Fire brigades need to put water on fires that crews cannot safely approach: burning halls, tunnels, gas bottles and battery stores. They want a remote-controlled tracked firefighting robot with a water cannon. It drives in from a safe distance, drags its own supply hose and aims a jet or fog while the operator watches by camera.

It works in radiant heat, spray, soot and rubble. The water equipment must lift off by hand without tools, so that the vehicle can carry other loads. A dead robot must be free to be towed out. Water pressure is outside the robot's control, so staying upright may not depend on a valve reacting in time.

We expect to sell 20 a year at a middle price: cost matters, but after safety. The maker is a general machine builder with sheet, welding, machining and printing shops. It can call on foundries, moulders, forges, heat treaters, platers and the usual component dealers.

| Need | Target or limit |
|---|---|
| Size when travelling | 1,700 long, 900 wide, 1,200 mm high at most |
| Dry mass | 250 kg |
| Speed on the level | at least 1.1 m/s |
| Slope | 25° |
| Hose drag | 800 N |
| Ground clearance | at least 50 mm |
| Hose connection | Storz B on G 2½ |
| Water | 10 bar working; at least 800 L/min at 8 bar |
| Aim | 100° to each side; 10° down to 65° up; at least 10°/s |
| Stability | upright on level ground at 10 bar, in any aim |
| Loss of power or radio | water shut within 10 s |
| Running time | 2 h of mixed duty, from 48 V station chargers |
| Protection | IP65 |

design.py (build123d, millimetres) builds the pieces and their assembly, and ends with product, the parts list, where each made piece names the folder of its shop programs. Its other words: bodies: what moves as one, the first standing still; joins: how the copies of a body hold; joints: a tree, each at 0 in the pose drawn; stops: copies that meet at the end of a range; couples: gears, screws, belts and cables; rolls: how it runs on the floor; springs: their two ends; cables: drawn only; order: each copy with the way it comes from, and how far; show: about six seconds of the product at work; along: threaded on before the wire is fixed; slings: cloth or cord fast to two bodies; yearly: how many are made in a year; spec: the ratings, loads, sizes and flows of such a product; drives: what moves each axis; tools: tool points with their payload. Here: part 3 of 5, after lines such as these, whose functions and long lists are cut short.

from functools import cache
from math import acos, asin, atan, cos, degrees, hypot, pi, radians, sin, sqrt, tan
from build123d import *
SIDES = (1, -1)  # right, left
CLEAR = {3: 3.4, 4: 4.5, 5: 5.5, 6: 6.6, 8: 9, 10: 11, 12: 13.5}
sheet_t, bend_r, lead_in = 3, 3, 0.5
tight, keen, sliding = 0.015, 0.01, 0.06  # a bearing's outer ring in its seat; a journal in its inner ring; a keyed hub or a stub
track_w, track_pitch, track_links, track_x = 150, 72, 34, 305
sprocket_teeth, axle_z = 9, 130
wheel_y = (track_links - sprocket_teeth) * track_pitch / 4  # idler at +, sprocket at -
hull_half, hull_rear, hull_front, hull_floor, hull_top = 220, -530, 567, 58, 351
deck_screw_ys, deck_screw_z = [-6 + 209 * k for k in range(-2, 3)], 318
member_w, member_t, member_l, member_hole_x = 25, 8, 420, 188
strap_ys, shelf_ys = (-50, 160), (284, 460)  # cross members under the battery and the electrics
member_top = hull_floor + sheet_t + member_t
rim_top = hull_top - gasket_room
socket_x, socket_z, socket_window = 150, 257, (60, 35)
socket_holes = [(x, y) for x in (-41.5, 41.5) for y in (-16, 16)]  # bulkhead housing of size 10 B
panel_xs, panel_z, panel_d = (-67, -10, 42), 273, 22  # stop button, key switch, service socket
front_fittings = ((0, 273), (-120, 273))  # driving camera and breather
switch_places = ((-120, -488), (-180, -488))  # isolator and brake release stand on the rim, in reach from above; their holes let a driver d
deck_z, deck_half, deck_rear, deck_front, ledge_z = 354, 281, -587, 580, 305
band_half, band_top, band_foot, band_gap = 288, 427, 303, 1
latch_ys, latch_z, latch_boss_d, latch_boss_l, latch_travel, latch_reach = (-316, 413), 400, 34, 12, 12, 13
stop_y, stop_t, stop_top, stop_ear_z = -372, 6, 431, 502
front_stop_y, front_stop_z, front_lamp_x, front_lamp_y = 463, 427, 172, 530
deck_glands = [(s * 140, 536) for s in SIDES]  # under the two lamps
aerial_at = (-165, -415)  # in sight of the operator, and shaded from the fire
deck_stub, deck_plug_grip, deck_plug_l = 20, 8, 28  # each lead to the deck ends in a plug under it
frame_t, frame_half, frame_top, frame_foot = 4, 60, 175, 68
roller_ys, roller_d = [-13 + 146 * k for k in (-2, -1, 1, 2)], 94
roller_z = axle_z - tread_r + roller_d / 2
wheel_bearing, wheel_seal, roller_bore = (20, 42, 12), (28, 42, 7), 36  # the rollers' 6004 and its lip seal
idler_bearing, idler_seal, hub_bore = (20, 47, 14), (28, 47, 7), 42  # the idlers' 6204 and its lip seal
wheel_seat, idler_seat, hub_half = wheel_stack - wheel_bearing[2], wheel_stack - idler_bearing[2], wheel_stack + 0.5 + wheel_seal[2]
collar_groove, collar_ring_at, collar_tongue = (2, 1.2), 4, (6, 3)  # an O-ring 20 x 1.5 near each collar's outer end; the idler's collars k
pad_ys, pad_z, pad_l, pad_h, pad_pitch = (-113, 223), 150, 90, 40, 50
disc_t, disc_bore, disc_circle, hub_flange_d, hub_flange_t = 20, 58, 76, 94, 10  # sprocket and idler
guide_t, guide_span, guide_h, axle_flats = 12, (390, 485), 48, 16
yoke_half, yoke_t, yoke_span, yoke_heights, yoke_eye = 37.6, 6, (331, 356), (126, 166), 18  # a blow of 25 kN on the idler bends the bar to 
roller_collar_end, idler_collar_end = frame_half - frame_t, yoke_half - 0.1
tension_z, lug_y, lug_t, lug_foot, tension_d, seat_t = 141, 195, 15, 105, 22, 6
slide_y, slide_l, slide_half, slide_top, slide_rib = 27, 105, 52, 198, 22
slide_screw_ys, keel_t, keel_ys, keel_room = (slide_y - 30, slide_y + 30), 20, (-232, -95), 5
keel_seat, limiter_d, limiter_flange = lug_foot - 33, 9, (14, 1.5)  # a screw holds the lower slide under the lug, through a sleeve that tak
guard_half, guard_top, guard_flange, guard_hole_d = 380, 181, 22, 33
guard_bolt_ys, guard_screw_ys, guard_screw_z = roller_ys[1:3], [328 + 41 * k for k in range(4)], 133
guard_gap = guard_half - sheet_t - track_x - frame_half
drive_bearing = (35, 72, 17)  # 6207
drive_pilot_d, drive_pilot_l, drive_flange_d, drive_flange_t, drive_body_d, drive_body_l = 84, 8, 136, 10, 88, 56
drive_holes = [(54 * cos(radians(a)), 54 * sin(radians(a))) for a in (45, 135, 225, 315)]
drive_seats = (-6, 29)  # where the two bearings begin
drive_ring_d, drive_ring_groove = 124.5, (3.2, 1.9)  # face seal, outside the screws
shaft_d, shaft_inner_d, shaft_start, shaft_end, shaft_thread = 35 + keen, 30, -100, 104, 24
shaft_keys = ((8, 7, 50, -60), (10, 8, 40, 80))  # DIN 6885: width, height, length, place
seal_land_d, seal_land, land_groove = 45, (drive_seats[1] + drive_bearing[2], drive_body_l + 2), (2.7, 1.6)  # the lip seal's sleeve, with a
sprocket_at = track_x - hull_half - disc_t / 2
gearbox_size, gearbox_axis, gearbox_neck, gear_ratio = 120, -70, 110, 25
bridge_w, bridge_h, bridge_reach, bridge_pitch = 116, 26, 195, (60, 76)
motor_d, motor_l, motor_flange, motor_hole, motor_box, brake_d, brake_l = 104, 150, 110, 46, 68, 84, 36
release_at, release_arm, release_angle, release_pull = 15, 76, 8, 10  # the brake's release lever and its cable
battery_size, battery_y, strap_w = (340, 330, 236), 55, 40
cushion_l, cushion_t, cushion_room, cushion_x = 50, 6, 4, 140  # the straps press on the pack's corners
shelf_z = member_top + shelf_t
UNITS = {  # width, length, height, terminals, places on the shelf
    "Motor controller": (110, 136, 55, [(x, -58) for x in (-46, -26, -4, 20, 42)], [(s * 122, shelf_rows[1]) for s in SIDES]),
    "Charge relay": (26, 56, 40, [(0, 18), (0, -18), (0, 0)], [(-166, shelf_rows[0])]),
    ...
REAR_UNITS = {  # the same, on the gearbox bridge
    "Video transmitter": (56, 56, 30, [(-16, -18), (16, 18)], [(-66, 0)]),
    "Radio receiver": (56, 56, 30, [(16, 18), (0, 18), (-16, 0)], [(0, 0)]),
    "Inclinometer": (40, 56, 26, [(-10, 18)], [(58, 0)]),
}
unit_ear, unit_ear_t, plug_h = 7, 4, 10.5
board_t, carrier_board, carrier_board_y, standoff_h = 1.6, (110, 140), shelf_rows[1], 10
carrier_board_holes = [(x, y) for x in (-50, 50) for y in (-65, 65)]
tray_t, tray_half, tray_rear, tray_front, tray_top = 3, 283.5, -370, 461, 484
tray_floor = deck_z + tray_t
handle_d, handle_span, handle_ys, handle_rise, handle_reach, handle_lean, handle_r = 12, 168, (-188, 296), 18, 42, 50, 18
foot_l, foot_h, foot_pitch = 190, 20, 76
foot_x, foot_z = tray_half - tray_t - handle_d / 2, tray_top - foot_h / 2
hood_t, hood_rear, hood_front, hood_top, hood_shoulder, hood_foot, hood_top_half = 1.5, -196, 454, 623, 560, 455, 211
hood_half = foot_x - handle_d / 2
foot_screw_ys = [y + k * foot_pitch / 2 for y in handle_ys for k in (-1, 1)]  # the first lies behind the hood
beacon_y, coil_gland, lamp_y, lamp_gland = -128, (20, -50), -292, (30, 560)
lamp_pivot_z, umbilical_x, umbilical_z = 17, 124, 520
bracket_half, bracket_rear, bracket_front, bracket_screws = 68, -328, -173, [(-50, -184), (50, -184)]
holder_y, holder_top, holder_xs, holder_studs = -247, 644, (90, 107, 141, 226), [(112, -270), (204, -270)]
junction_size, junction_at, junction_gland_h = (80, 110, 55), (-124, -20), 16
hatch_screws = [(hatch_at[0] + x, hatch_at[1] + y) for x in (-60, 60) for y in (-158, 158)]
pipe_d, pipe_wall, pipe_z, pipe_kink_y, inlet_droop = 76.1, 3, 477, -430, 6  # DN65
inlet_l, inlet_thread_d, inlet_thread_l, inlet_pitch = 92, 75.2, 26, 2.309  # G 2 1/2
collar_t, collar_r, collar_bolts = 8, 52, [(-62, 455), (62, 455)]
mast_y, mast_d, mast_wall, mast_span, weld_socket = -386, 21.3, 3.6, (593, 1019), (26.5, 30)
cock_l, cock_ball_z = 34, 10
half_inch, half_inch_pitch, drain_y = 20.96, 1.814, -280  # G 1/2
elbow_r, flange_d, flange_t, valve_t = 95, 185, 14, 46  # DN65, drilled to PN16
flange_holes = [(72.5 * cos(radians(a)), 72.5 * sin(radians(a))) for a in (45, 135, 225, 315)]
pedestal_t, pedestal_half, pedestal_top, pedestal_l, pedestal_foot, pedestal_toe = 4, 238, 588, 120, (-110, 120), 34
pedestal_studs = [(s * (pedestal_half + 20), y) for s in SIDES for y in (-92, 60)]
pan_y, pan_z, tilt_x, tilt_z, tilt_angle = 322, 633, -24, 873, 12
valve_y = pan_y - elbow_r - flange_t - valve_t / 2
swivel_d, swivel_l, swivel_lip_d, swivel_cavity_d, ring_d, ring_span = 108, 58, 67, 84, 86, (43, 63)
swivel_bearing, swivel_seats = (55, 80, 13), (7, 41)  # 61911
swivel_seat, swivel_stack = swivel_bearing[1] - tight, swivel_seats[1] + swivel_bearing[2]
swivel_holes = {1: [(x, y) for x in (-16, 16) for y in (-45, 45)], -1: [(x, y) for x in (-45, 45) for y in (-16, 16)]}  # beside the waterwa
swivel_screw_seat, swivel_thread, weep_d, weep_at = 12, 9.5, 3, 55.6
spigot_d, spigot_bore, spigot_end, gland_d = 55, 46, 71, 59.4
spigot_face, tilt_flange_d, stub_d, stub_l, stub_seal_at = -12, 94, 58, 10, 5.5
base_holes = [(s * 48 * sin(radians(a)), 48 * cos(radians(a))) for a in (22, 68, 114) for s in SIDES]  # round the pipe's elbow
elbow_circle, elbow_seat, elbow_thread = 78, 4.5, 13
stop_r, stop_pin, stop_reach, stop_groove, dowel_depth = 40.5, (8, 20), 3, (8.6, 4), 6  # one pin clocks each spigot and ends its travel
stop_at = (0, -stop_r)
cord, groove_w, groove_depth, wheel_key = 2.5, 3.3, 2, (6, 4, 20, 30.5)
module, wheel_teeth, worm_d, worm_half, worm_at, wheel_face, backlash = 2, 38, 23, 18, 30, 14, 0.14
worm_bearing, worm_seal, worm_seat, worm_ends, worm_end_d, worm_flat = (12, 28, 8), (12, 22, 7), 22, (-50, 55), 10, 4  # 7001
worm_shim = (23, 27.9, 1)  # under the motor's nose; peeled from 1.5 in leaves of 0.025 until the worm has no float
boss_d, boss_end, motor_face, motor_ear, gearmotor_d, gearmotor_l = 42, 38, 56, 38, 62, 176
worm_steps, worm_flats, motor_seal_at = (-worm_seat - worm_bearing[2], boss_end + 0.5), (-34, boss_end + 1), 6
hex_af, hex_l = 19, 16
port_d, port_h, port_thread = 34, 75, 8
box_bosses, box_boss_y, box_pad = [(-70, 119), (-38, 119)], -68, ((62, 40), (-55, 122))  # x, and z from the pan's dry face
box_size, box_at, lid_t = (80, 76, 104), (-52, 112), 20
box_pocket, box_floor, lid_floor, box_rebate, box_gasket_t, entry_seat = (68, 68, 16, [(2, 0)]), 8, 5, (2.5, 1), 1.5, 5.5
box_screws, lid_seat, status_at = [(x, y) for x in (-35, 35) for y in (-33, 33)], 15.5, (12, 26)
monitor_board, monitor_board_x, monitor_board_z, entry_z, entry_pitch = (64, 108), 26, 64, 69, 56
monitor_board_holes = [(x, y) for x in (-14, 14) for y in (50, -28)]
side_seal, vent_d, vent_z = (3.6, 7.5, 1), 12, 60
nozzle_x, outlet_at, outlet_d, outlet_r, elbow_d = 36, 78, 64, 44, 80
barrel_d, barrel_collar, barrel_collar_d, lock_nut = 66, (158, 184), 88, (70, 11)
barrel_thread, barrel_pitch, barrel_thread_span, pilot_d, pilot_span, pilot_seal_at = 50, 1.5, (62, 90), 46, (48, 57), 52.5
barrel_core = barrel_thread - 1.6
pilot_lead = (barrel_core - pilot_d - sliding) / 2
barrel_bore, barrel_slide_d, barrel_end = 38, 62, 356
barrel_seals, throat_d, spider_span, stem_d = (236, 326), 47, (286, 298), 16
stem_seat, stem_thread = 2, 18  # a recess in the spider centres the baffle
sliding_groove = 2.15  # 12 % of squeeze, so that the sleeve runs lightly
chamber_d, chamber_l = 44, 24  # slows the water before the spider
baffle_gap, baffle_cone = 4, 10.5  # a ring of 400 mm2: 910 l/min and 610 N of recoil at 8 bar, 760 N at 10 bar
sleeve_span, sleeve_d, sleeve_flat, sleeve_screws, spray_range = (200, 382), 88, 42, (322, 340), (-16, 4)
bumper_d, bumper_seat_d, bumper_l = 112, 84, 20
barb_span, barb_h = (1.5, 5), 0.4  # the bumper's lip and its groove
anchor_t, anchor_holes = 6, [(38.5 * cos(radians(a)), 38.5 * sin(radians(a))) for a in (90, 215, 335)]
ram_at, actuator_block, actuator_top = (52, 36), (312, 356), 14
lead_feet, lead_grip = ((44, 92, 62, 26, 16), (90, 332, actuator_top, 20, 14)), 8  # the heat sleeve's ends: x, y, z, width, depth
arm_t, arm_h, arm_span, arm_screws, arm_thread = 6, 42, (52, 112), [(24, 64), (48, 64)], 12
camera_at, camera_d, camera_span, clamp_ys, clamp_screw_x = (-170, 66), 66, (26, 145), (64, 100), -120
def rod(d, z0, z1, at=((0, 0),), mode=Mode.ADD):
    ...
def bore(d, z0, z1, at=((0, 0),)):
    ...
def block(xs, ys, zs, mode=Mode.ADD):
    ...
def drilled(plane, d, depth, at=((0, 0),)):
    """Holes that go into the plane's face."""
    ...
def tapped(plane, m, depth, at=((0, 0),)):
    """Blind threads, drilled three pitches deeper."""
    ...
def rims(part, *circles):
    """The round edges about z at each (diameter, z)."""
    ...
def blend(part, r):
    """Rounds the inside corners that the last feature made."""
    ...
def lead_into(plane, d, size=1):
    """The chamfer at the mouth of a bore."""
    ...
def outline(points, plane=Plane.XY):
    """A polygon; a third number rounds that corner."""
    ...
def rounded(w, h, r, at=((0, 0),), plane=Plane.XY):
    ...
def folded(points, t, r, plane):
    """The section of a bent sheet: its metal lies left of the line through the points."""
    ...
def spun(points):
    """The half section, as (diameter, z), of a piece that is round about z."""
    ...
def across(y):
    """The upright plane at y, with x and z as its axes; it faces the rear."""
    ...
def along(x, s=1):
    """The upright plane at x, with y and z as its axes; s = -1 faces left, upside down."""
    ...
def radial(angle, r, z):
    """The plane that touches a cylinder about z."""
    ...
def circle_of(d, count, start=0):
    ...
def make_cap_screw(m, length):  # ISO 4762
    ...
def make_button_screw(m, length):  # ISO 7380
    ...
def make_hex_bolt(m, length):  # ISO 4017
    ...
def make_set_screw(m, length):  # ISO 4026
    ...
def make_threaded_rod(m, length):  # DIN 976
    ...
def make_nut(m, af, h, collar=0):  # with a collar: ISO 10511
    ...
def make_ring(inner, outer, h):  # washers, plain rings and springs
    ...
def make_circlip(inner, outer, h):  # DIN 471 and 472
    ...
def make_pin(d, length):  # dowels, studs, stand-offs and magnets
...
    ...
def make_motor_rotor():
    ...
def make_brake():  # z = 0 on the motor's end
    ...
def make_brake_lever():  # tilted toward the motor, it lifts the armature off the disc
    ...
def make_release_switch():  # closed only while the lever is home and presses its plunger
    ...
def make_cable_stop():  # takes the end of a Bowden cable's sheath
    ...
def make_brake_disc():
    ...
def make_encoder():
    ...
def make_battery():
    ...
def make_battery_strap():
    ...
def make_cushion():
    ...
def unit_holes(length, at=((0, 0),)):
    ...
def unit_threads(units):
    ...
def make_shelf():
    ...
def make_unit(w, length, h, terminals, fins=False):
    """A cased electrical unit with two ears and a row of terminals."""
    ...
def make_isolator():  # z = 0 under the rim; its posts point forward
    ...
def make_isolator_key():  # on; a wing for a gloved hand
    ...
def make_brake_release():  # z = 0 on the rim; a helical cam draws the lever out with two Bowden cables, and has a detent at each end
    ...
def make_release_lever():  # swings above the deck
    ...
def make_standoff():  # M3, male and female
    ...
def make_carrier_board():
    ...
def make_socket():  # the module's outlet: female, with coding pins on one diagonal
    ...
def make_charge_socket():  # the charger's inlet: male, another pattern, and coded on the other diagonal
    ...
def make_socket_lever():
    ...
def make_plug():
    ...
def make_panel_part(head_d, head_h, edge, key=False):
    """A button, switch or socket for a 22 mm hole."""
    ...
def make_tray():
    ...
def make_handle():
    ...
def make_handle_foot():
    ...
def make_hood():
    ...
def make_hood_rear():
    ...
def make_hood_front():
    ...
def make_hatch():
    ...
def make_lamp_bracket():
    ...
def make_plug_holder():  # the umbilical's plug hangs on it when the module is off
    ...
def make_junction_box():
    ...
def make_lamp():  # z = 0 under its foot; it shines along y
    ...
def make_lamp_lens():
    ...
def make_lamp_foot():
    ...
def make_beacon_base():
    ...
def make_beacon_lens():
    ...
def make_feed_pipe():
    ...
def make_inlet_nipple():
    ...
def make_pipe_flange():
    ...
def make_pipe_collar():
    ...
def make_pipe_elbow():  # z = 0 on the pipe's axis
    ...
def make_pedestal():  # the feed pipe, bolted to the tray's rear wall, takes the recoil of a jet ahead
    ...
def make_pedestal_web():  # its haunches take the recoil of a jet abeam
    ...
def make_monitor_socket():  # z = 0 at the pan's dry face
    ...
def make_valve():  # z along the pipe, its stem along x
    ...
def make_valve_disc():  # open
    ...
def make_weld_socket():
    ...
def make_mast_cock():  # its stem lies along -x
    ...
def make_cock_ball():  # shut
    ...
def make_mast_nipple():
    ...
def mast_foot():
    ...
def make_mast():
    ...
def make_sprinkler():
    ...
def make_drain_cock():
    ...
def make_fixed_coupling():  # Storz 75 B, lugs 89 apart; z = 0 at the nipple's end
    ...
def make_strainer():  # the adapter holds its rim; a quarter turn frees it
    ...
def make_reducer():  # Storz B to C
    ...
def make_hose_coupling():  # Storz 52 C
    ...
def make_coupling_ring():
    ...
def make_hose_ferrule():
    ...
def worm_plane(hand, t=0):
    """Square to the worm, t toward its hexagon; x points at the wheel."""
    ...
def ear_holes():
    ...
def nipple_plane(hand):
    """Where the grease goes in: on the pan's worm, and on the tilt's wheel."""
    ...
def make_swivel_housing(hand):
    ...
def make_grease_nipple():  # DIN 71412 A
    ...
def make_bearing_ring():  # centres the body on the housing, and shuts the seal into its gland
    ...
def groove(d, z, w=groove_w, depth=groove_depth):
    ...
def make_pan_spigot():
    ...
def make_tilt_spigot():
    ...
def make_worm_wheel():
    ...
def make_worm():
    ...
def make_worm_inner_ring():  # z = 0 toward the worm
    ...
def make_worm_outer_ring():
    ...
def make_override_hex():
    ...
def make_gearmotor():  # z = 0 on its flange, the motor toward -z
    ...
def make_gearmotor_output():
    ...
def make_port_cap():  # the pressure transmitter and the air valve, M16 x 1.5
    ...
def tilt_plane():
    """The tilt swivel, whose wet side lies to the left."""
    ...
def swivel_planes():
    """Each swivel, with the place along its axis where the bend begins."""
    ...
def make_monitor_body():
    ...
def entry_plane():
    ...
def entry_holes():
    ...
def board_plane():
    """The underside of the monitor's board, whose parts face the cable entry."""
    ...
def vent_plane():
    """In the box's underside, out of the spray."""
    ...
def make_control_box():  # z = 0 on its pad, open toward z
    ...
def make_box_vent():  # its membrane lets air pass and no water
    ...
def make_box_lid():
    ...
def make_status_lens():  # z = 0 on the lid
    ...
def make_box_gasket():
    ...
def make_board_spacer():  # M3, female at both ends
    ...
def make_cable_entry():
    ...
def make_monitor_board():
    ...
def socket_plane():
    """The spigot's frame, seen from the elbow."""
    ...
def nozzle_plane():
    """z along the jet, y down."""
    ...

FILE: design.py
def discharge(diameters, past=0):
    """A bend that tapers from the swivel to the outlet."""
    first, last = diameters
    centre = Vector(nozzle_x - outlet_r, outlet_r)
    rings = []
    for k in range(7):
        a, share = radians(15 * k), (1 - cos(pi * k / 6)) / 2
        plane = Plane(centre + Vector(sin(a), -cos(a)) * outlet_r, (0, 0, 1), (cos(a), sin(a), 0))
        rings.append(Wire.make_circle((first + (last - first) * share) / 2, plane))
    with BuildPart() as part:
        add(Solid.make_loft(rings))
        extrude(Face(rings[0]), centre.X - tilt_x + spigot_face + past, dir=(-1, 0, 0))
        extrude(Face(rings[-1]), outlet_at - outlet_r + past, dir=(0, 1, 0))
    return part.part


def make_discharge_casting():
    back = spigot_face - 19
    with BuildPart() as part:
        add(discharge((elbow_d, outlet_d)))
        with Locations(*[(x, y, arm_h) for x, y in arm_screws]):
            Cone(9, 7.5, 22, align=(Align.CENTER, Align.CENTER, Align.MAX))
        blend(part, 3)
        bulge = Plane((nozzle_x - outlet_r, outlet_r, 0), (0, 0, 1), (1, -1, 0)).offset(outlet_r)
        revolve(bulge * spun([(0, 28), (30, 28), (27, 40, 4), (0, 41)]), Axis(bulge.origin, bulge.z_dir))
        blend(part, 3)
        collar = spun([(0, spigot_face), (tilt_flange_d, spigot_face), (tilt_flange_d, back, 3), (0, back - 5)])
        revolve(socket_plane() * collar, Axis.X)
    return part.part


def outlet_bores():
    """The barrel's thread, its run-out, and the seat of its seal: diameter and depth."""
    return [(barrel_thread, outlet_at - barrel_thread_span[0] + 1), (barrel_core, outlet_at - pilot_span[1]), (pilot_d + sliding, outlet_at - pilot_span[0] + 1.5)]


def make_discharge_elbow():
    inlet, outlet = socket_plane().offset(spigot_face), nozzle_plane().offset(outlet_at)
    with BuildPart() as part:
        add(make_discharge_casting())
        add(discharge((spigot_bore + 2, barrel_bore), 1), mode=Mode.SUBTRACT)
        drilled(inlet, stub_d + sliding, stub_l + 0.5)
        lead_into(inlet, stub_d + sliding)
        tapped(inlet, 6, elbow_thread, circle_of(elbow_circle, 6))
        drilled(inlet, stop_pin[0] + 0.1, dowel_depth, [stop_at])
        for d, depth in outlet_bores():
            drilled(outlet, d, depth)
        lead_into(nozzle_plane().offset(pilot_span[1]), pilot_d + sliding, pilot_lead)
        tapped(Plane.XY.offset(arm_h), 5, arm_thread, arm_screws)
    return part.part


def make_lock_nut():  # DIN 981; it clocks the nozzle
    d, h = lock_nut
    with BuildPart() as part:
        revolve(spun([(barrel_thread, 0), (d - 9, 0), (d, 3), (d, h), (barrel_thread, h)]))
        with PolarLocations(d / 2, 4, 45):
            block((-2.5, 1), (-3, 3), (0, h), Mode.SUBTRACT)
    return part.part


def make_barrel():
    start, shoulder = pilot_span[0], barrel_thread_span[1] + 4
    with BuildPart() as part:
        rod(pilot_d, start, shoulder)
        rod(barrel_thread - 2.4, barrel_thread_span[1], shoulder)
        rod(barrel_thread, *barrel_thread_span)
        rod(barrel_d, shoulder, barrel_collar[0])
        rod(barrel_collar_d, *barrel_collar)
        rod(barrel_slide_d, barrel_collar[1], barrel_end)
        bore(barrel_bore, start, barrel_end)
        bore(chamber_d, spider_span[0] - chamber_l, barrel_end)
        bore(throat_d, spider_span[0], barrel_end)
        bore(throat_d + 2.5, spider_span[1], spider_span[1] + 1.85)  # DIN 472 groove
        chamfer(rims(part, (pilot_d, start), (barrel_thread, barrel_thread_span[0]), (barrel_slide_d, barrel_end), (throat_d, barrel_end)), 1)
        chamfer(rims(part, (barrel_d, shoulder), (barrel_collar_d, barrel_collar[1])), 2)
        groove(pilot_d, pilot_seal_at)
        for z in barrel_seals:
            groove(barrel_slide_d, z, depth=sliding_groove)
        tapped(Plane.XY.offset(barrel_collar[0]).reverse(), 5, 12, [(x, -y) for x, y in anchor_holes])
    return part.part


def make_spider():
    with BuildPart() as part:
        with BuildSketch(Plane.XY.offset(spider_span[0])) as sketch:
            Circle(9.5)
            with PolarLocations(15, 3):
                Rectangle(24, 5)
            fillet([v for v in sketch.vertices() if Vector(v).length < 10], 3.5)
            Circle(throat_d / 2 - 0.05, mode=Mode.INTERSECT)
        extrude(amount=spider_span[1] - spider_span[0])
        bore(CLEAR[8], *spider_span)
        drilled(Plane.XY.offset(spider_span[1]), stem_d, stem_seat)
    return part.part


def make_baffle():
    head, foot, stem = barrel_end + baffle_gap, spider_span[1] - stem_seat, stem_d - sliding
    with BuildPart() as part:
        revolve(spun([(0, foot), (stem, foot), (stem, head - baffle_cone), (throat_d + 5, head), (throat_d + 5, head + 4), (throat_d + 3, head + 5), (0, head + 5)]))
        tapped(Plane.XY.offset(foot).reverse(), 8, stem_thread)
    return part.part


def make_sleeve():
    z0, z1 = sleeve_span
    seat, inner = z1 - bumper_l, barrel_slide_d + 0.1
    with BuildPart() as part:
        revolve(spun([(inner + 2, z0), (sleeve_d - 10, z0), (sleeve_d - 2, z0 + 8), (sleeve_d - 2, 250), (sleeve_d, 251), (sleeve_d, seat),
                      (bumper_seat_d, seat), (bumper_seat_d, z1 - 0.5), (bumper_seat_d - 1, z1), (inner + 18, z1), (inner, z1 - 6), (inner, z0 + 2)]))
        for z in (272, 306):
            groove(sleeve_d, z, 3, 1.5)
        groove(bumper_seat_d, seat + sum(barb_span) / 2, barb_span[1] - barb_span[0] + 0.2, barb_h + 0.05)
        block((sleeve_flat, sleeve_d), (-20, 20), (actuator_block[0] - 2, actuator_block[1] + 1), Mode.SUBTRACT)
        tapped(along(sleeve_flat), 4, 6, [(0, z) for z in sleeve_screws])
    return part.part


def make_bumper():
    with BuildPart() as part:
        revolve(spun([(0, 0), (bumper_d - 0.6, 0, 4), (bumper_d, bumper_l / 2), (bumper_d - 0.6, bumper_l, 4), (0, bumper_l)]))
        lip = bumper_seat_d - 2 * barb_h
        revolve(spun([(0, 0), (bumper_seat_d + 1.2, 0), (bumper_seat_d, barb_span[0]), (lip, barb_span[0] + 1), (lip, barb_span[1]), (bumper_seat_d, barb_span[1]),
                      (bumper_seat_d, bumper_l), (0, bumper_l)]), mode=Mode.SUBTRACT)
    return part.part


def make_anchor_ring():
    ear = Vector(ram_at)
    with BuildPart() as part:
        with BuildSketch():
            Circle(barrel_collar_d / 2 + 1)
            with Locations(ear * 0.75):
                SlotCenterToCenter(ear.length / 2, 22, rotation=degrees(atan(ear.Y / ear.X)))
        extrude(amount=anchor_t)
        bore(barrel_d + 0.4, 0, anchor_t)
        bore(CLEAR[5], 0, anchor_t, anchor_holes)
        bore(CLEAR[6], 0, anchor_t, [ram_at])
    return part.part


def lead_end(end, grown=0):
    *at, w, t = lead_feet[end]
    return rounded(w + grown, t + grown, t, plane=Plane(at))


def make_lead_collar(end, under=0):
    with BuildPart() as part:
        for amount in (lead_grip, -under)[:1 + bool(under)]:
            extrude(lead_end(end, 2), amount)
        extrude(lead_end(end), lead_grip, mode=Mode.SUBTRACT)
    return part.part


def make_lead_clip():
    (x, y), z, (_, centre, foot, _, t) = arm_screws[1], arm_h + arm_t, lead_feet[0]
    with BuildPart() as part:
        add(make_lead_collar(0))
        block((x - 6, x + 1), (centre - t / 2 - 1, centre - t / 2), (z, foot))
        block((x - 6, x + 5), (y - 6, centre - t / 2), (z, z + 1))
        bore(CLEAR[5], z, z + 1, [(x, y)])
    return part.part


def make_actuator():
    z0, z1 = actuator_block
    motor = [(68, 4)]
    with BuildPart() as part:
        extrude(outline([(sleeve_flat, -actuator_top, 3), (102, -actuator_top, 4), (102, 34, 10), (70, 54, 10), (sleeve_flat, 54, 6)], Plane.XY.offset(z0)), z1 - z0)
        chamfer(part.faces().filter_by(Axis.Z).edges(), 2.5)
        with Locations(Plane(nozzle_plane().location.inverse())):
            add(make_lead_collar(1, under=3))
        rod(38, 232, z0, motor)
        rod(44, 262, 272, motor)
        rod(20, 224, 232, motor)
        rod(32, 206, z0, [ram_at])
        bore(12.1, 206, z0, [ram_at])
        bore(20.1, 240 - spray_range[1], 250 - spray_range[0], [ram_at])
        drilled(along(102), CLEAR[4], 102 - sleeve_flat, [(0, z) for z in sleeve_screws])
        drilled(along(102), 8, 102 - sleeve_flat - 30, [(0, z) for z in sleeve_screws])
    return part.part


def make_actuator_rod():
    with BuildPart() as part:
        rod(12, barrel_collar[0], 240, [ram_at])
        rod(20, 240, 250, [ram_at])
        bore(6, barrel_collar[0], barrel_collar[0] + 14, [ram_at])
    return part.part


def lead_arch():
    """The actuator's lead arches in a flat aluminised sleeve, so that it can follow the spray sleeve: planes along it, with the sleeve's width and depth."""
    first, last = [(x, y, z + lead_grip, w, t) for x, y, z, w, t in lead_feet]
    rows = [first, (48, 101, 92, 20, 14), (54, 115, 116, 15, 12), (58, 120, 144, 27, 9), (60, 125, 170, 28, 9), (64, 147, 182, 24, 9),
            (70, 196, 158, 24, 9), (78, 250, 108, 15, 10), (86, 302, 62, 15, 12), last]
    spine = Edge.make_spline([r[:3] for r in rows], [(0, 0, 1), (0, 0, -1)])
    marks, sections = [spine.param_at_point(r[:3]) for r in rows], []
    for a, b, start, end in zip(rows, rows[1:], marks, marks[1:]):
        for share in (0, 1 / 3, 2 / 3, 1)[:4 if b is rows[-1] else 3]:
            at = start + (end - start) * share
            way = spine % at
            sections.append((Plane(spine @ at, Vector(1, 0, 0) - way * way.X, way), *(u + (v - u) * share for u, v in zip(a[3:], b[3:]))))
    return sections


def make_heat_sleeve():
    with BuildPart() as part:
        for less, mode in ((0, Mode.ADD), (2, Mode.SUBTRACT)):
            add(Solid.make_loft([rounded(w - less, t - less, t, plane=plane).wire() for plane, w, t in lead_arch()], ruled=True), mode=mode)
            for end in (0, 1):
                extrude(lead_end(end, -less), lead_grip, mode=mode)
    return part.part


def make_camera_arm():
    with BuildPart() as part:
        under = camera_at[1] - arm_t
        section = [(clamp_screw_x - 10, under), (clamp_screw_x + 24, under), (-22, arm_h), (60, arm_h)]
        extrude(folded(section, arm_t, arm_t, across(arm_span[1])), arm_span[1] - arm_span[0])
        uprights = part.edges().filter_by(Axis.Z).group_by(Axis.X)
        fillet(uprights[0] + uprights[-1], 5)
        bore(CLEAR[5], arm_h, arm_h + arm_t, arm_screws)
        bore(5, under, under + arm_t, [(clamp_screw_x, y) for y in clamp_ys])
    return part.part


def make_camera():  # z along its view
    z0, z1 = camera_span
    with BuildPart() as part:
        rod(camera_d, z0, z1)
        fillet(rims(part, (camera_d, z0), (camera_d, z1)), 3)
        bore(camera_d - 14, z1 - 5, z1)
        bore(5, z0, z0 + 2, circle_of(44, 3, 30))
        rod(20, z0 - 12, z0, [(4, 17)])
    return part.part


def make_camera_clamp():  # z along the camera, y down
    reach = clamp_screw_x - camera_at[0]
    with BuildPart() as part:
        rod(camera_d + 6, -10, 10)
        block((0, reach + 9), (-3, 0), (-10, 10))
        bore(camera_d, -10, 10)
        drilled(across(-3), CLEAR[5], 3, [(reach, 0)])
    return part.part


# Places

def flank(s, x, y, z):
    """z points out of the right (s = 1) or left side, x forward."""
    return Plane((s * x, y, z), (0, 1, 0), (s, 0, 0)).location


def rearward(x, y, z):
    return Plane((x, y, z), (1, 0, 0), (0, -1, 0)).location


def forward(x, y, z):
    return Plane((x, y, z), (1, 0, 0), (0, 1, 0)).location


def lift(z, xy=(0, 0)):
    return Pos(*xy, z)


def worm_frames(t=0, turning=False):
    """On each worm's axis; a worm stands where its wheel has turned it."""
    return [p * worm_plane(hand, t).location * Rot(0, 0, -hand * turn * wheel_teeth * turning) for p, hand, turn in SWIVELS]


FLIP = Rot(180, 0, 0)
DRIVES = [flank(s, hull_half, -wheel_y, axle_z) for s in SIDES]
MOTORS = [p * input_plane().location * Rot(0, 0, 90 - 90 * s) for p, s in zip(DRIVES, SIDES)]
BRIDGE = Pos(0, -wheel_y, axle_z + gearbox_size / 2)
IDLERS = [flank(s, track_x, wheel_y, axle_z) for s in SIDES]
ROLLERS = [flank(s, track_x, y, roller_z) for s in SIDES for y in roller_ys]
TENSIONERS = [forward(s * track_x, lug_y, tension_z) for s in SIDES]
CABLE_STOPS = [rearward(s * (hull_half + gearbox_axis), bridge_w / 2 - sheet_t - wheel_y, axle_z + release_arm) for s in SIDES]
LATCHES = [flank(s, band_half, y, latch_z) for s in SIDES for y in latch_ys]
SOCKETS = [rearward(s * socket_x, hull_rear - sheet_t, socket_z) for s in SIDES]
PANEL = [*[rearward(x, hull_rear - sheet_t, panel_z) for x in panel_xs], *[forward(x, hull_front + sheet_t, z) for x, z in front_fittings]]
ISOLATOR, RELEASE = lift(rim_top - sheet_t, switch_places[0]), lift(rim_top, switch_places[1]) * Rot(0, 0, 90)
LAMPS = [*[Pos(s * front_lamp_x, front_lamp_y, front_stop_z) for s in SIDES], Pos(0, lamp_y, hood_top + sheet_t) * Rot(0, 0, 180)]
GLANDS = [Pos(*coil_gland, hood_top), rearward(lamp_gland[0], hood_rear, lamp_gland[1])]
DECK_SOCKETS, AERIAL = [lift(deck_z, p) for p in deck_glands], lift(deck_z, aerial_at)

STUDS = [*holder_studs, *unit_holes(junction_size[1] + 6, [junction_at])]
INLET = Plane((0, pipe_kink_y, pipe_z), (1, 0, 0), (0, -cos(radians(inlet_droop)), -sin(radians(inlet_droop)))).location
COUPLING = INLET * lift(inlet_l)
VALVE = Plane((0, valve_y, pipe_z), (-1, 0, 0), (0, 1, 0)).location
PAN = Pos(0, pan_y, pan_z)
TILT = Pos(0, pan_y, tilt_z) * Rot(tilt_angle, 0, 0)
SWIVELS = [(PAN, 1, 0), (PAN * tilt_plane().location, -1, -tilt_angle)]  # place, hand, turn of the spigot
SPIGOTS = [p * Rot(0, 0, turn) for p, _, turn in SWIVELS]
PORTS = [p * lift(rise + port_h) for (p, *_), (_, rise) in zip(SWIVELS, swivel_planes())]
COCK = Pos(0, mast_y, mast_foot())
NOZZLE = TILT * nozzle_plane().location
BOX = PAN * rearward(box_at[0], box_boss_y, box_at[1])
ENTRY, BOARD, LID = BOX * entry_plane().location, BOX * board_plane().location, BOX * lift(box_size[2])
CAMERA = TILT * forward(camera_at[0], 0, camera_at[1])


def copies(piece, places):
    return [place * piece for place in places]


def unit_floor(name):
    return lift(shelf_z) if name in UNITS else BRIDGE * lift(sheet_t)


def units(name, fins=False):
    *size, at = (UNITS | REAR_UNITS)[name]
    return copies(make_unit(*size, fins), [unit_floor(name) * Pos(p) for p in at])


def both_ends(wheels, start, width):
    return [p * lift(z) for p in wheels for z in (start, -start - width)]


if __name__ == "__main__":
    deck_fixings = [flank(s, hull_half + band_gap + sheet_t, y, deck_screw_z) for s in SIDES for y in deck_screw_ys]
    pad_fixings = [flank(s, hull_half - sheet_t, y + k * pad_pitch / 2, pad_z) * FLIP for s in SIDES for y in pad_ys for k in SIDES]
    outer_leg = track_x + frame_half
    wheel_bearings, idler_bearings = both_ends(ROLLERS, wheel_seat, wheel_bearing[2]), both_ends(IDLERS, idler_seat, idler_bearing[2])
    collar_rings = [*both_ends(ROLLERS, roller_collar_end - collar_ring_at, 0), *both_ends(IDLERS, idler_collar_end - collar_ring_at, 0)]
    side_fixings = [BOARD * lift(monitor_board_x - box_size[0] / 2, h) * FLIP for h in monitor_board_holes]
    drive_bearings = [p * lift(z) for p in DRIVES for z in drive_seats]
    swivel_bearings = [p * lift(z) for p in SPIGOTS for z in swivel_seats]
    worm_bearings = [p * end * lift(worm_seat) for p in worm_frames() for end in (Pos(), FLIP)]
    assembly = Compound(children=[
        Pos() * make_tub(),  # Tub-1
        Pos(0, hull_rear, 0) * make_rear_wall(),  # Rear wall-1
        Pos(0, hull_front + sheet_t, 0) * make_front_wall(),  # Front wall-1
        lift(rim_top) * make_rim(),  # Hull rim-1
        Pos() * make_tow_eye(),  # Tow eye-1
        *copies(make_cross_member(), [Pos(0, y, member_top) for y in (*strap_ys, *shelf_ys)]),  # Cross member
        *copies(make_bulkhead(), [Pos(0, y, 0) for y in pad_ys]),  # Bulkhead
        *copies(make_deck_nut(), [p * lift(-band_gap - 2 * sheet_t) * FLIP for p in deck_fixings]),  # Deck nut
        lift(rim_top) * make_deck_gasket(),  # Deck gasket-1
        Pos() * make_deck(),  # Deck-1
        Pos() * make_band(1),  # Right band-1
        Pos() * make_band(-1),  # Left band-1
        Pos(0, stop_y, 0) * make_rear_stop(),  # Rear stop-1
        Pos() * make_front_stop(),  # Front stop-1
        *copies(make_latch_boss(), LATCHES),  # Latch boss
        *copies(make_latch(), [p * lift(latch_boss_l) for p in LATCHES]),  # Latch
        *copies(make_latch_pin(), [p * lift(latch_boss_l) for p in LATCHES]),  # Latch pin
        *copies(make_ring(8.4, 24, 2), deck_fixings),  # Deck washer
        *copies(make_button_screw(8, 16), [p * lift(2) for p in deck_fixings]),  # Deck screw
        *copies(make_track(), [Pos(s * track_x, 0, axle_z) for s in SIDES]),  # Track
        *copies(make_track_frame(), [Pos(s * track_x, 0, 0) for s in SIDES]),  # Track frame
        *copies(make_frame_pad(), [flank(s, hull_half, y, pad_z) for s in SIDES for y in pad_ys]),  # Frame pad
        *copies(make_ring(12.7, 22, 1.5), pad_fixings),  # Frame washer
        *copies(make_hex_bolt(12, 20), [p * lift(1.5) for p in pad_fixings]),  # Frame bolt
        *copies(make_tension_lug(), [Pos(s * track_x, lug_y, 0) for s in SIDES]),  # Tension lug
        *copies(make_axle_guide(), [Pos(s * track_x + k * (frame_half - frame_t - guide_t / 2), 0, axle_z) for s in SIDES for k in SIDES]),  # Axle guide
        *copies(make_leg_rail(), [flank(s, track_x - frame_half - guard_gap, 0, guard_screw_z) for s in SIDES]),  # Leg rail
        *copies(make_tension_sleeve(), TENSIONERS),  # Tension sleeve
        *copies(make_ring(17, 30, 3), [p * FLIP for p in TENSIONERS]),  # Tension washer
        *copies(make_hex_bolt(16, 25), [p * lift(-3) * FLIP for p in TENSIONERS]),  # Tension bolt
        *copies(make_recoil_spring(), [p * lift(lug_t) for p in TENSIONERS]),  # Recoil spring
        *copies(make_yoke_bar(), [p * lift(yoke_span[0] - lug_y) for p in TENSIONERS]),  # Yoke bar
        *copies(make_yoke_arm(), [Pos(s * (track_x + yoke_half + yoke_t / 2), 0, 0) for s in SIDES]),  # Yoke arm
        *copies(make_keyed_arm(), [Pos(s * (track_x - yoke_half - yoke_t / 2), 0, 0) for s in SIDES]),  # Keyed arm
        *copies(make_threaded_rod(16, 80), [p * lift(yoke_span[1] - lug_y) for p in TENSIONERS]),  # Yoke screw
        *copies(make_idler_axle(), IDLERS),  # Idler axle
        *copies(make_idler_hub(), IDLERS),  # Idler hub
        *copies(make_idler(), [p * lift(-disc_t / 2) for p in IDLERS]),  # Idler
        *copies(make_hex_bolt(8, 30), [p * lift(-disc_t / 2, h) * FLIP for p in IDLERS for h in circle_of(disc_circle, 3)]),  # Idler bolt
        *copies(make_roller(), ROLLERS),  # Road roller
        *copies(make_roller_axle(), ROLLERS),  # Roller axle
        *copies(make_inner_ring(wheel_bearing), wheel_bearings),  # Wheel bearing inner
        *copies(make_outer_ring(wheel_bearing), wheel_bearings),  # Wheel bearing outer
        *copies(make_ring(*wheel_seal), both_ends(ROLLERS, hub_half - wheel_seal[2], wheel_seal[2])),  # Wheel seal
        *copies(make_inner_ring(idler_bearing), idler_bearings),  # Idler bearing inner
        *copies(make_outer_ring(idler_bearing), idler_bearings),  # Idler bearing outer
        *copies(make_ring(*idler_seal), both_ends(IDLERS, hub_half - idler_seal[2], idler_seal[2])),  # Idler seal
        *copies(make_roller_collar(), [p * end for p in ROLLERS for end in (Pos(), FLIP)]),  # Roller collar
        *copies(make_idler_collar(), [p * end for p in IDLERS for end in (Pos(), FLIP)]),  # Idler collar
        *copies(make_o_ring(20, 1.5), collar_rings),  # Collar O-ring
        *copies(make_bearing_spacer(), [p * lift(-idler_seat) for p in IDLERS]),  # Bearing spacer
        *copies(make_hex_bolt(12, 20), [p * lift(-frame_half) * FLIP for p in ROLLERS]),  # Inner axle bolt
        *copies(make_hex_bolt(12, 20), [flank(s, outer_leg, y, roller_z) for s in SIDES for y in roller_ys if y not in guard_bolt_ys]),  # Outer axle bolt
        *copies(make_lower_slide(), [Pos(s * track_x, 0, 0) for s in SIDES]),  # Lower slide
        *copies(make_upper_slide(), [Pos(s * track_x, slide_y, frame_top) for s in SIDES]),  # Upper slide
        *copies(make_cap_screw(6, 45), [Pos(s * track_x, y, slide_top) for s in SIDES for y in slide_screw_ys]),  # Upper slide screw
        *copies(make_cap_screw(6, 20), [Pos(s * track_x, y, frame_top) for s in SIDES for y in keel_ys]),  # Lower slide screw
        *copies(make_limiter(), [Pos(s * track_x, lug_y + lug_t / 2, keel_seat) for s in SIDES]),  # Lug sleeve
        *copies(make_cap_screw(6, 45), [Pos(s * track_x, lug_y + lug_t / 2, keel_seat - limiter_flange[1]) * FLIP for s in SIDES]),  # Lug screw
        *copies(make_axle_plate(), [Pos(s * (outer_leg + hood_t / 2) - hood_t / 2, 0, 0) for s in SIDES]),  # Axle plate
        *copies(make_type_plate(), [Pos(s * (outer_leg + 1.5 * hood_t) - hood_t / 2, 0, 0) for s in SIDES]),  # Type plate
        *copies(make_button_screw(4, 8), [flank(s, outer_leg + 2 * hood_t, *h) for s in SIDES for h in plate_holes()]),  # Plate screw
        *copies(make_guard_rail(), [flank(s, outer_leg, 0, guard_screw_z) for s in SIDES]),  # Guard rail
        *copies(make_guard_spacer(), [flank(s, outer_leg, y, roller_z) for s in SIDES for y in guard_bolt_ys]),  # Guard spacer
        Pos() * make_guard(1),  # Right guard-1
        Pos() * make_guard(-1),  # Left guard-1
        *copies(make_hex_bolt(12, 35), [flank(s, guard_half, y, roller_z) for s in SIDES for y in guard_bolt_ys]),  # Guard bolt
        *copies(make_button_screw(5, 12), [flank(s, guard_half, y, guard_screw_z) for s in SIDES for y in guard_screw_ys]),  # Guard screw
        *copies(make_drive_housing(), DRIVES),  # Drive housing
        *copies(make_o_ring(122, cord), [p * lift(drive_ring_groove[1] / 2) for p in DRIVES]),  # Housing O-ring
        *copies(make_ring(8.7, 14, 1), [p * lift(drive_flange_t, h) for p in DRIVES for h in drive_holes]),  # Housing washer
        *copies(make_cap_screw(8, 25), [p * lift(drive_flange_t + 1, h) for p in DRIVES for h in drive_holes]),  # Housing screw
        *copies(make_drive_shaft(), DRIVES),  # Drive shaft
        *copies(make_inner_ring(drive_bearing), drive_bearings),  # Drive bearing inner
        *copies(make_outer_ring(drive_bearing), drive_bearings),  # Drive bearing outer
        *copies(make_circlip(33, 42, 1.5), [p * lift(drive_seats[0] - 1.55) for p in DRIVES]),  # Shaft circlip
        *copies(make_ring(seal_land_d, drive_bearing[1], 8), [p * lift(drive_body_l - 9) for p in DRIVES]),  # Shaft seal
        *copies(make_seal_sleeve(), DRIVES),  # Seal sleeve
        *copies(make_o_ring(35, 2), [p * lift(sum(seal_land) / 2) for p in DRIVES]),  # Shaft O-ring
        *copies(make_key(*shaft_keys[0][:3]), [p * Pos(key_seat(shaft_inner_d, shaft_keys[0]), 0, shaft_keys[0][3]) for p in DRIVES]),  # Gearbox key
        *copies(make_key(*shaft_keys[1][:3]), [p * Pos(key_seat(shaft_d, shaft_keys[1]), 0, shaft_keys[1][3]) for p in DRIVES]),  # Hub key
        *copies(make_sprocket_hub(), DRIVES),  # Sprocket hub
        *copies(make_sprocket(), [p * lift(sprocket_at) for p in DRIVES]),  # Sprocket
        *copies(make_hex_bolt(8, 30), [p * lift(sprocket_at + disc_t, h) for p in DRIVES for h in circle_of(disc_circle, 6, 30)]),  # Sprocket bolt
        *copies(make_end_washer(), [p * lift(shaft_end + 1) for p in DRIVES]),  # End washer
        *copies(make_hex_bolt(12, 25), [p * lift(shaft_end + 1 + stop_t) for p in DRIVES]),  # End bolt
        *copies(make_gearbox(), DRIVES),  # Gearbox
        *copies(make_gearbox_output(), DRIVES),  # Gearbox output
        *copies(make_gearbox_input(), MOTORS),  # Gearbox input
        *copies(make_motor(), MOTORS),  # Motor stator
        *copies(make_motor_rotor(), MOTORS),  # Motor rotor
        *copies(make_cap_screw(8, 25), [p * lift(12, h) for p in MOTORS for h in motor_holes()]),  # Motor screw
        *copies(make_brake(), [p * lift(motor_l) for p in MOTORS]),  # Brake
        *copies(make_brake_disc(), [p * lift(motor_l) for p in MOTORS]),  # Brake disc
        *copies(make_brake_lever(), [p * lift(motor_l) for p in MOTORS]),  # Brake lever
        *copies(make_release_switch(), [p * lift(motor_l) for p in MOTORS]),  # Release switch
        *copies(make_cap_screw(5, 45), [p * lift(motor_l + brake_l, h) for p in MOTORS for h in circle_of(72, 3)]),  # Brake screw
        *copies(make_encoder(), [p * lift(motor_l + brake_l) for p in MOTORS]),  # Encoder
        *copies(make_cap_screw(3, 10), [p * lift(motor_l + brake_l + 3, h) for p in MOTORS for h in circle_of(46, 2, 90)]),  # Encoder screw
        BRIDGE * make_bridge(),  # Gearbox bridge-1
        *copies(make_hex_bolt(8, 16), [BRIDGE * Pos(s * x, y, sheet_t) for s in SIDES for x, y in bridge_holes()]),  # Bridge bolt
        *copies(make_cable_stop(), CABLE_STOPS),  # Cable stop
        Pos(0, battery_y, member_top) * make_battery(),  # Battery-1
        *copies(make_battery_strap(), [Pos(0, y, member_top) for y in strap_ys]),  # Battery strap
        *copies(make_cushion(), [Pos(s * cushion_x, y, member_top + battery_size[2] + cushion_room) for y in strap_ys for s in SIDES]),  # Cushion
        *copies(make_cap_screw(6, 10), [Pos(s * member_hole_x, y, member_top + sheet_t) for y in strap_ys for s in SIDES]),  # Strap screw
        lift(member_top) * make_shelf(),  # Shelf-1
        *copies(make_cap_screw(6, 10), [Pos(s * member_hole_x, y, shelf_z) for y in shelf_ys for s in SIDES]),  # Shelf screw
        *units("Motor controller", fins=True),  # Motor controller
        *units("Main fuse"),  # Main fuse
        *units("Charge fuse"),  # Charge fuse
        *units("Charge relay"),  # Charge relay
        *units("Converter fuse"),  # Converter fuse
        *units("Contactor"),  # Contactor
        *units("Converter"),  # Converter
        *units("Safety relay"),  # Safety relay
        *units("Run relay"),  # Run relay
        *units("Radio receiver"),  # Radio receiver
        *units("Video transmitter"),  # Video transmitter
        *units("Inclinometer"),  # Inclinometer
        *copies(make_cap_screw(4, 8), [*[lift(shelf_z + unit_ear_t, h) for h in unit_threads(UNITS)], *[BRIDGE * lift(sheet_t + unit_ear_t, h) for h in unit_threads(REAR_UNITS)]]),  # Unit screw
        *copies(make_standoff(), [Pos(x, y + carrier_board_y, shelf_z) for x, y in carrier_board_holes]),  # Stand-off
        Pos(0, carrier_board_y, shelf_z + standoff_h) * make_carrier_board(),  # Carrier board-1
        *copies(make_cap_screw(3, 6), [Pos(x, y + carrier_board_y, shelf_z + standoff_h + board_t) for x, y in carrier_board_holes]),  # Board screw
        SOCKETS[0] * make_socket(),  # Socket-1
        SOCKETS[0] * make_socket_lever(),  # Socket lever-1
        SOCKETS[1] * make_charge_socket(),  # Charge socket-1
        SOCKETS[1] * make_socket_lever(),  # Charge socket lever-1
        *copies(make_cap_screw(4, 14), [p * lift(4, h) for p in SOCKETS for h in socket_holes]),  # Socket screw
        *copies(make_nut(4, 7, 3.2, 1.8), [p * lift(-sheet_t, h) * FLIP for p in SOCKETS for h in socket_holes]),  # Socket nut
        SOCKETS[0] * make_plug(),  # Umbilical plug-1
        PANEL[0] * make_panel_part(30, 18, 6),  # Stop button-1
        PANEL[1] * make_panel_part(22, 10, 2, key=True),  # Key switch-1
        PANEL[2] * make_panel_part(24, 12, 2),  # Service socket-1
        PANEL[3] * make_panel_part(20, 7, 2),  # Driving camera-1
        PANEL[4] * make_panel_part(24, 8, 3),  # Breather-1
        ISOLATOR * make_isolator(),  # Isolator-1
        ISOLATOR * make_isolator_key(),  # Isolator key-1
        RELEASE * make_brake_release(),  # Brake release-1
        RELEASE * make_release_lever(),  # Release lever-1
        *copies(make_nut(panel_d, 27, 5), [*[p * lift(-sheet_t) * FLIP for p in (*PANEL, RELEASE)], ISOLATOR * lift(sheet_t)]),  # Panel nut
        *copies(make_lamp(), LAMPS),  # Lamp
        *copies(make_lamp_lens(), LAMPS),  # Lamp lens
        *copies(make_lamp_foot(), LAMPS),  # Lamp foot
        *copies(make_nut(8, 13, 6.8, 2.4), [p * lift(-sheet_t) * FLIP for p in LAMPS]),  # Lamp nut
        Pos() * make_tray(),  # Tray-1
        *copies(make_pin(6, 16), [lift(deck_z, h) for h in STUDS]),  # Tray stud
        *copies(make_nut(6, 10, 5.2, 1.8), [lift(tray_floor + sheet_t, h) for h in STUDS]),  # Stud nut
        Pos() * make_plug_holder(),  # Plug holder-1
        lift(tray_floor, junction_at) * make_junction_box(),  # Junction box-1
        *copies(make_handle(), [Pos(s * foot_x, y, tray_top) * Rot(0, 0, 90 - 90 * s) for s in SIDES for y in handle_ys]),  # Handle
        *copies(make_handle_foot(), [Pos(s * foot_x, y, foot_z) for s in SIDES for y in handle_ys]),  # Handle foot
        *copies(make_cap_screw(5, 25), [Pos(s * foot_x, y + k * handle_span / 2, tray_top - foot_h) * FLIP for s in SIDES for y in handle_ys for k in SIDES]),  # Handle screw
        *copies(make_button_screw(6, 25), [flank(s, tray_half, y, foot_z) for s in SIDES for y in foot_screw_ys]),  # Foot screw
        *copies(make_nut(6, 10, 5.2, 1.8), [flank(s, hood_half, foot_screw_ys[0], foot_z) * FLIP for s in SIDES]),  # Foot nut
        Pos() * make_hood(),  # Hood-1
        Pos(0, hood_rear + hood_t, 0) * make_hood_rear(),  # Hood rear wall-1
        Pos(0, hood_front, 0) * make_hood_front(),  # Hood front wall-1
        *copies(make_clinch_nut(), [flank(s, hood_half - hood_t, y, foot_z) * FLIP for s in SIDES for y in foot_screw_ys[1:]]),  # Side clinch nut
        *copies(make_clinch_nut(), [lift(hood_top - hood_t, h) * FLIP for h in (*bracket_screws, *hatch_screws)]),  # Top clinch nut
        lift(hood_top) * make_hatch(),  # Hatch-1
        *copies(make_button_screw(6, 10), [lift(hood_top + hood_t, h) for h in hatch_screws]),  # Hatch screw
        Pos() * make_lamp_bracket(),  # Lamp bracket-1
        *copies(make_button_screw(6, 10), [lift(hood_top + sheet_t, h) for h in bracket_screws]),  # Bracket screw
        Pos(0, beacon_y, hood_top) * make_beacon_base(),  # Beacon-1
        Pos(0, beacon_y, hood_top) * make_beacon_lens(),  # Beacon lens-1
        Pos(0, beacon_y, hood_top - hood_t) * FLIP * make_nut(12, 18, 6),  # Beacon nut-1
        *copies(make_gland(16, 19, 8), GLANDS),  # Gland
        *copies(make_deck_socket(), DECK_SOCKETS),  # Deck socket
        *copies(make_nut(16, 22, 5), [p * lift(-t) * FLIP for p, t in zip(GLANDS + DECK_SOCKETS, (hood_t, hood_t, sheet_t, sheet_t))]),  # Gland nut
        *copies(make_deck_plug(5), [p * lift(-deck_stub) for p in DECK_SOCKETS]),  # Deck plug
        *copies(make_grommet(), [lift(front_stop_z, p) for p in deck_glands]),  # Grommet
        AERIAL * make_aerial(),  # Aerial-1
        AERIAL * lift(-sheet_t) * FLIP * make_nut(12, 18, 6),  # Aerial nut-1
        AERIAL * lift(-deck_stub) * make_deck_plug(6.6),  # Aerial plug-1
        rearward(umbilical_x, hood_rear, umbilical_z) * make_gland(32, 36, 21),  # Umbilical gland-1
        forward(umbilical_x, hood_rear + hood_t, umbilical_z) * make_nut(32, 38, 6),  # Umbilical nut-1
        lift(pipe_z) * make_feed_pipe(),  # Feed pipe-1
        INLET * make_inlet_nipple(),  # Inlet nipple-1
        Pos(0, tray_rear + tray_t + collar_t, pipe_z) * make_pipe_collar(),  # Pipe collar-1
        *copies(make_hex_bolt(8, 12), [rearward(x, tray_rear, z) for x, z in collar_bolts]),  # Collar bolt
        *copies(make_pipe_flange(), [VALVE * lift(z) for z in (-valve_t / 2 - flange_t, valve_t / 2)]),  # Pipe flange
        VALVE * make_valve(),  # Valve-1
        VALVE * make_valve_disc(),  # Valve disc-1
        *copies(make_hex_bolt(16, 100), [VALVE * lift(-valve_t / 2 - flange_t, h) * FLIP for h in flange_holes]),  # Flange bolt
        *copies(make_nut(16, 24, 14.8, 4.8), [VALVE * lift(valve_t / 2 + flange_t, h) for h in flange_holes]),  # Flange nut
        Pos(0, pan_y, pipe_z) * make_pipe_elbow(),  # Pipe elbow-1
        Pos(0, pan_y, 0) * make_pedestal(),  # Pedestal-1
        *copies(make_pedestal_web(), [Pos(0, pan_y + k * (pedestal_l / 2 - 1.5 * pedestal_t), 0) for k in SIDES]),  # Pedestal web
        *copies(make_pin(8, 20), [Pos(x, y + pan_y, deck_z) for x, y in pedestal_studs]),  # Pedestal stud
        *copies(make_nut(8, 13, 6.8, 2.4), [Pos(x, y + pan_y, tray_floor + pedestal_t) for x, y in pedestal_studs]),  # Pedestal nut
        PAN * make_monitor_socket(),  # Monitor socket-1
        *copies(make_weld_socket(), [Pos(0, mast_y, mast_foot() - weld_socket[1]), Pos(0, drain_y, 2 * pipe_z - mast_foot()), Pos(0, mast_y, mast_span[1])]),  # Weld socket
        Pos(0, drain_y, 2 * pipe_z - mast_foot()) * FLIP * make_drain_cock(),  # Drain cock-1
        COCK * make_mast_cock(),  # Mast cock-1
        COCK * lift(cock_ball_z) * make_cock_ball(),  # Cock ball-1
        COCK * lift(cock_l) * make_mast_nipple(),  # Mast nipple-1
        Pos(0, mast_y, mast_span[0]) * make_mast(),  # Mast-1
        Pos(0, mast_y, mast_span[1] + weld_socket[1]) * make_sprinkler(),  # Sprinkler-1
        Pos(0, mast_y, mast_span[1] + weld_socket[1] + 34) * make_pin(30, 4),  # Sprinkler cap-1
        COUPLING * make_fixed_coupling(),  # Fixed coupling-1
        COUPLING * make_strainer(),  # Strainer-1
        COUPLING * make_reducer(),  # Coupling adapter-1
        COUPLING * make_hose_coupling(),  # Hose coupling-1
        COUPLING * make_coupling_ring(),  # Coupling ring-1
        COUPLING * make_hose_ferrule(),  # Hose ferrule-1
        SWIVELS[0][0] * make_swivel_housing(1),  # Pan housing-1
        SWIVELS[1][0] * make_swivel_housing(-1),  # Tilt housing-1
        *copies(make_grease_nipple(), [p * nipple_plane(hand).location for p, hand, _ in SWIVELS]),  # Grease nipple
        SPIGOTS[0] * make_pan_spigot(),  # Pan spigot-1
        SPIGOTS[1] * make_tilt_spigot(),  # Tilt spigot-1
        *copies(make_pin(*stop_pin), [p * lift(stop_reach - stop_pin[1], stop_at) for p in SPIGOTS]),  # Stop pin
        *copies(make_worm_wheel(), SPIGOTS),  # Worm wheel
        *copies(make_key(*wheel_key[:3]), [p * Pos(key_seat(spigot_d, wheel_key), 0, wheel_key[3]) for p in SPIGOTS]),  # Wheel key
        *copies(make_inner_ring(swivel_bearing), swivel_bearings),  # Swivel bearing inner
        *copies(make_outer_ring(swivel_bearing), swivel_bearings),  # Swivel bearing outer
        *copies(make_circlip(52, 62, 2), [p * lift(swivel_stack + 0.05) for p in SPIGOTS]),  # Spigot circlip
        *copies(make_bearing_ring(), [p for p, *_ in SWIVELS]),  # Bearing ring
        *copies(make_o_ring(63, 2), [p * lift(3) for p in SPIGOTS]),  # Dust ring
        *copies(make_o_ring(spigot_d, cord), [p * lift(ring_span[1] + groove_w / 2) for p, *_ in SWIVELS]),  # Swivel seal
        *copies(make_o_ring(54, cord), [p * lift(spigot_face - stub_seal_at) for p in SPIGOTS]),  # Stub seal
        *copies(make_cap_screw(6, 45), [Pos(x, y + pan_y, pedestal_top - pedestal_t) * FLIP for x, y in base_holes]),  # Base screw
        *copies(make_cap_screw(6, 16), [SPIGOTS[1] * lift(spigot_face + elbow_seat, h) for h in circle_of(elbow_circle, 6)]),  # Elbow screw
        *copies(make_cap_screw(5, 20), [p * lift(swivel_l + swivel_screw_seat, h) for p, hand, _ in SWIVELS for h in swivel_holes[hand]]),  # Swivel screw
        *copies(make_worm(), worm_frames(turning=True)),  # Worm
        *copies(make_worm_inner_ring(), worm_bearings),  # Worm bearing inner
        *copies(make_worm_outer_ring(), worm_bearings),  # Worm bearing outer
        *copies(make_ring(*worm_shim), worm_frames(worm_steps[0] - worm_shim[2])),  # Worm shim
        *copies(make_ring(*worm_seal), worm_frames(boss_end - worm_seal[2])),  # Worm seal
        *copies(make_o_ring(25, 2), worm_frames(motor_seal_at - motor_face)),  # Motor seal
        *copies(make_override_hex(), [p * Rot(0, 0, 90) for p in worm_frames(worm_flats[1], True)]),  # Override hexagon
        *copies(make_set_screw(4, 5), [p * radial(180, worm_flat + 5, hex_l / 2).location for p in worm_frames(worm_flats[1], True)]),  # Hexagon screw
        *copies(make_gearmotor(), worm_frames(-motor_face)),  # Gearmotor
        *copies(make_gearmotor_output(), worm_frames(-motor_face, True)),  # Gearmotor output
        *copies(make_cap_screw(5, 12), [p * lift(-6, h) * FLIP for p in worm_frames(-motor_face) for h in ear_holes()]),  # Gearmotor screw
        PORTS[0] * make_port_cap(),  # Pressure transmitter-1

        PORTS[1] * make_port_cap(),  # Air valve-1
        *copies(make_o_ring(20, 2), [p * lift(0.75) for p in PORTS]),  # Port seal
        PAN * make_monitor_body(),  # Monitor body-1
        BOX * make_control_box(),  # Control box-1
        *copies(make_ring(6.4, 18, 1.6), [PAN * rearward(x, box_boss_y - box_floor, z) for x, z in box_bosses]),  # Box washer
        *copies(make_cap_screw(6, 20), [PAN * rearward(x, box_boss_y - box_floor - 1.6, z) for x, z in box_bosses]),  # Box screw
        BOARD * make_monitor_board(),  # Monitor board-1
        *copies(make_board_spacer(), [BOARD * lift(-standoff_h, h) for h in monitor_board_holes]),  # Board spacer
        *copies(make_cap_screw(3, 5), [BOARD * lift(board_t, h) for h in monitor_board_holes]),  # Spacer screw
        *copies(make_ring(*side_seal), side_fixings),  # Side washer
        *copies(make_button_screw(3, 10), [p * lift(side_seal[2]) for p in side_fixings]),  # Side screw
        BOX * vent_plane().location * make_box_vent(),  # Box vent-1
        LID * lift(-box_rebate[1]) * make_box_gasket(),  # Box gasket-1
        LID * make_box_lid(),  # Box lid-1
        LID * lift(lid_t, status_at) * make_status_lens(),  # Status lens-1
        *copies(make_cap_screw(4, 25), [LID * lift(lid_seat, h) for h in box_screws]),  # Lid screw
        ENTRY * make_cable_entry(),  # Cable entry-1
        *copies(make_cap_screw(4, 12), [ENTRY * lift(entry_seat, h) for h in entry_holes()]),  # Entry screw
        TILT * make_discharge_elbow(),  # Discharge elbow-1
        NOZZLE * make_barrel(),  # Nozzle barrel-1
        NOZZLE * lift(pilot_seal_at) * make_o_ring(42, cord),  # Barrel seal-1
        NOZZLE * lift(outlet_at) * make_lock_nut(),  # Barrel nut-1
        *copies(make_o_ring(57.5, cord), [NOZZLE * lift(z) for z in barrel_seals]),  # Sleeve seal
        NOZZLE * make_spider(),  # Spider-1
        NOZZLE * lift(spider_span[1] + 0.05) * make_circlip(throat_d - 5, throat_d + 2.5, 1.75),  # Spider circlip-1
        NOZZLE * make_baffle(),  # Baffle-1
        NOZZLE * lift(spider_span[0]) * FLIP * make_cap_screw(8, 25),  # Baffle screw-1
        NOZZLE * make_sleeve(),  # Spray sleeve-1
        NOZZLE * lift(sleeve_span[1] - bumper_l) * make_bumper(),  # Bumper-1
        NOZZLE * lift(barrel_collar[0] - anchor_t) * make_anchor_ring(),  # Anchor ring-1
        *copies(make_cap_screw(5, 16), [NOZZLE * lift(barrel_collar[0] - anchor_t, h) * FLIP for h in anchor_holes]),  # Anchor screw
        NOZZLE * make_actuator(),  # Spray actuator-1
        NOZZLE * make_actuator_rod(),  # Actuator rod-1
        NOZZLE * lift(barrel_collar[0] - anchor_t, ram_at) * FLIP * make_cap_screw(6, 16),  # Rod screw-1
        *copies(make_cap_screw(4, 35), [NOZZLE * radial(0, sleeve_flat + 30, z).location for z in sleeve_screws]),  # Actuator screw
        TILT * make_heat_sleeve(),  # Heat sleeve-1
        TILT * make_camera_arm(),  # Camera arm-1
        TILT * make_lead_clip(),  # Lead clip-1
        *copies(make_cap_screw(5, 16), [TILT * lift(arm_h + arm_t + k, h) for k, h in enumerate(arm_screws)]),  # Arm screw
        CAMERA * make_camera(),  # Camera-1
        *copies(make_camera_clamp(), [CAMERA * lift(y) for y in clamp_ys]),  # Camera clamp
        *copies(make_cap_screw(5, 8), [TILT * Pos(clamp_screw_x, y, camera_at[1] + 3) for y in clamp_ys]),  # Clamp screw
    ])


# The product

STEEL, STAINLESS, ALUMINIUM, CASTING = "mild steel S235", "stainless steel 304", "aluminium 6061-T6", "aluminium A356"
RED, BLACK, ZINC, DARK = "#c0221a paint", "#1d1e20 paint", "zinc steel", "#2b2c2e paint"
RIGHT, LEFT, AHEAD, BEHIND, ABOVE, BELOW = (1, 0, 0), (-1, 0, 0), (0, 1, 0), (0, -1, 0), (0, 0, 1), (0, 0, -1)
NAMES = ("right", "left")
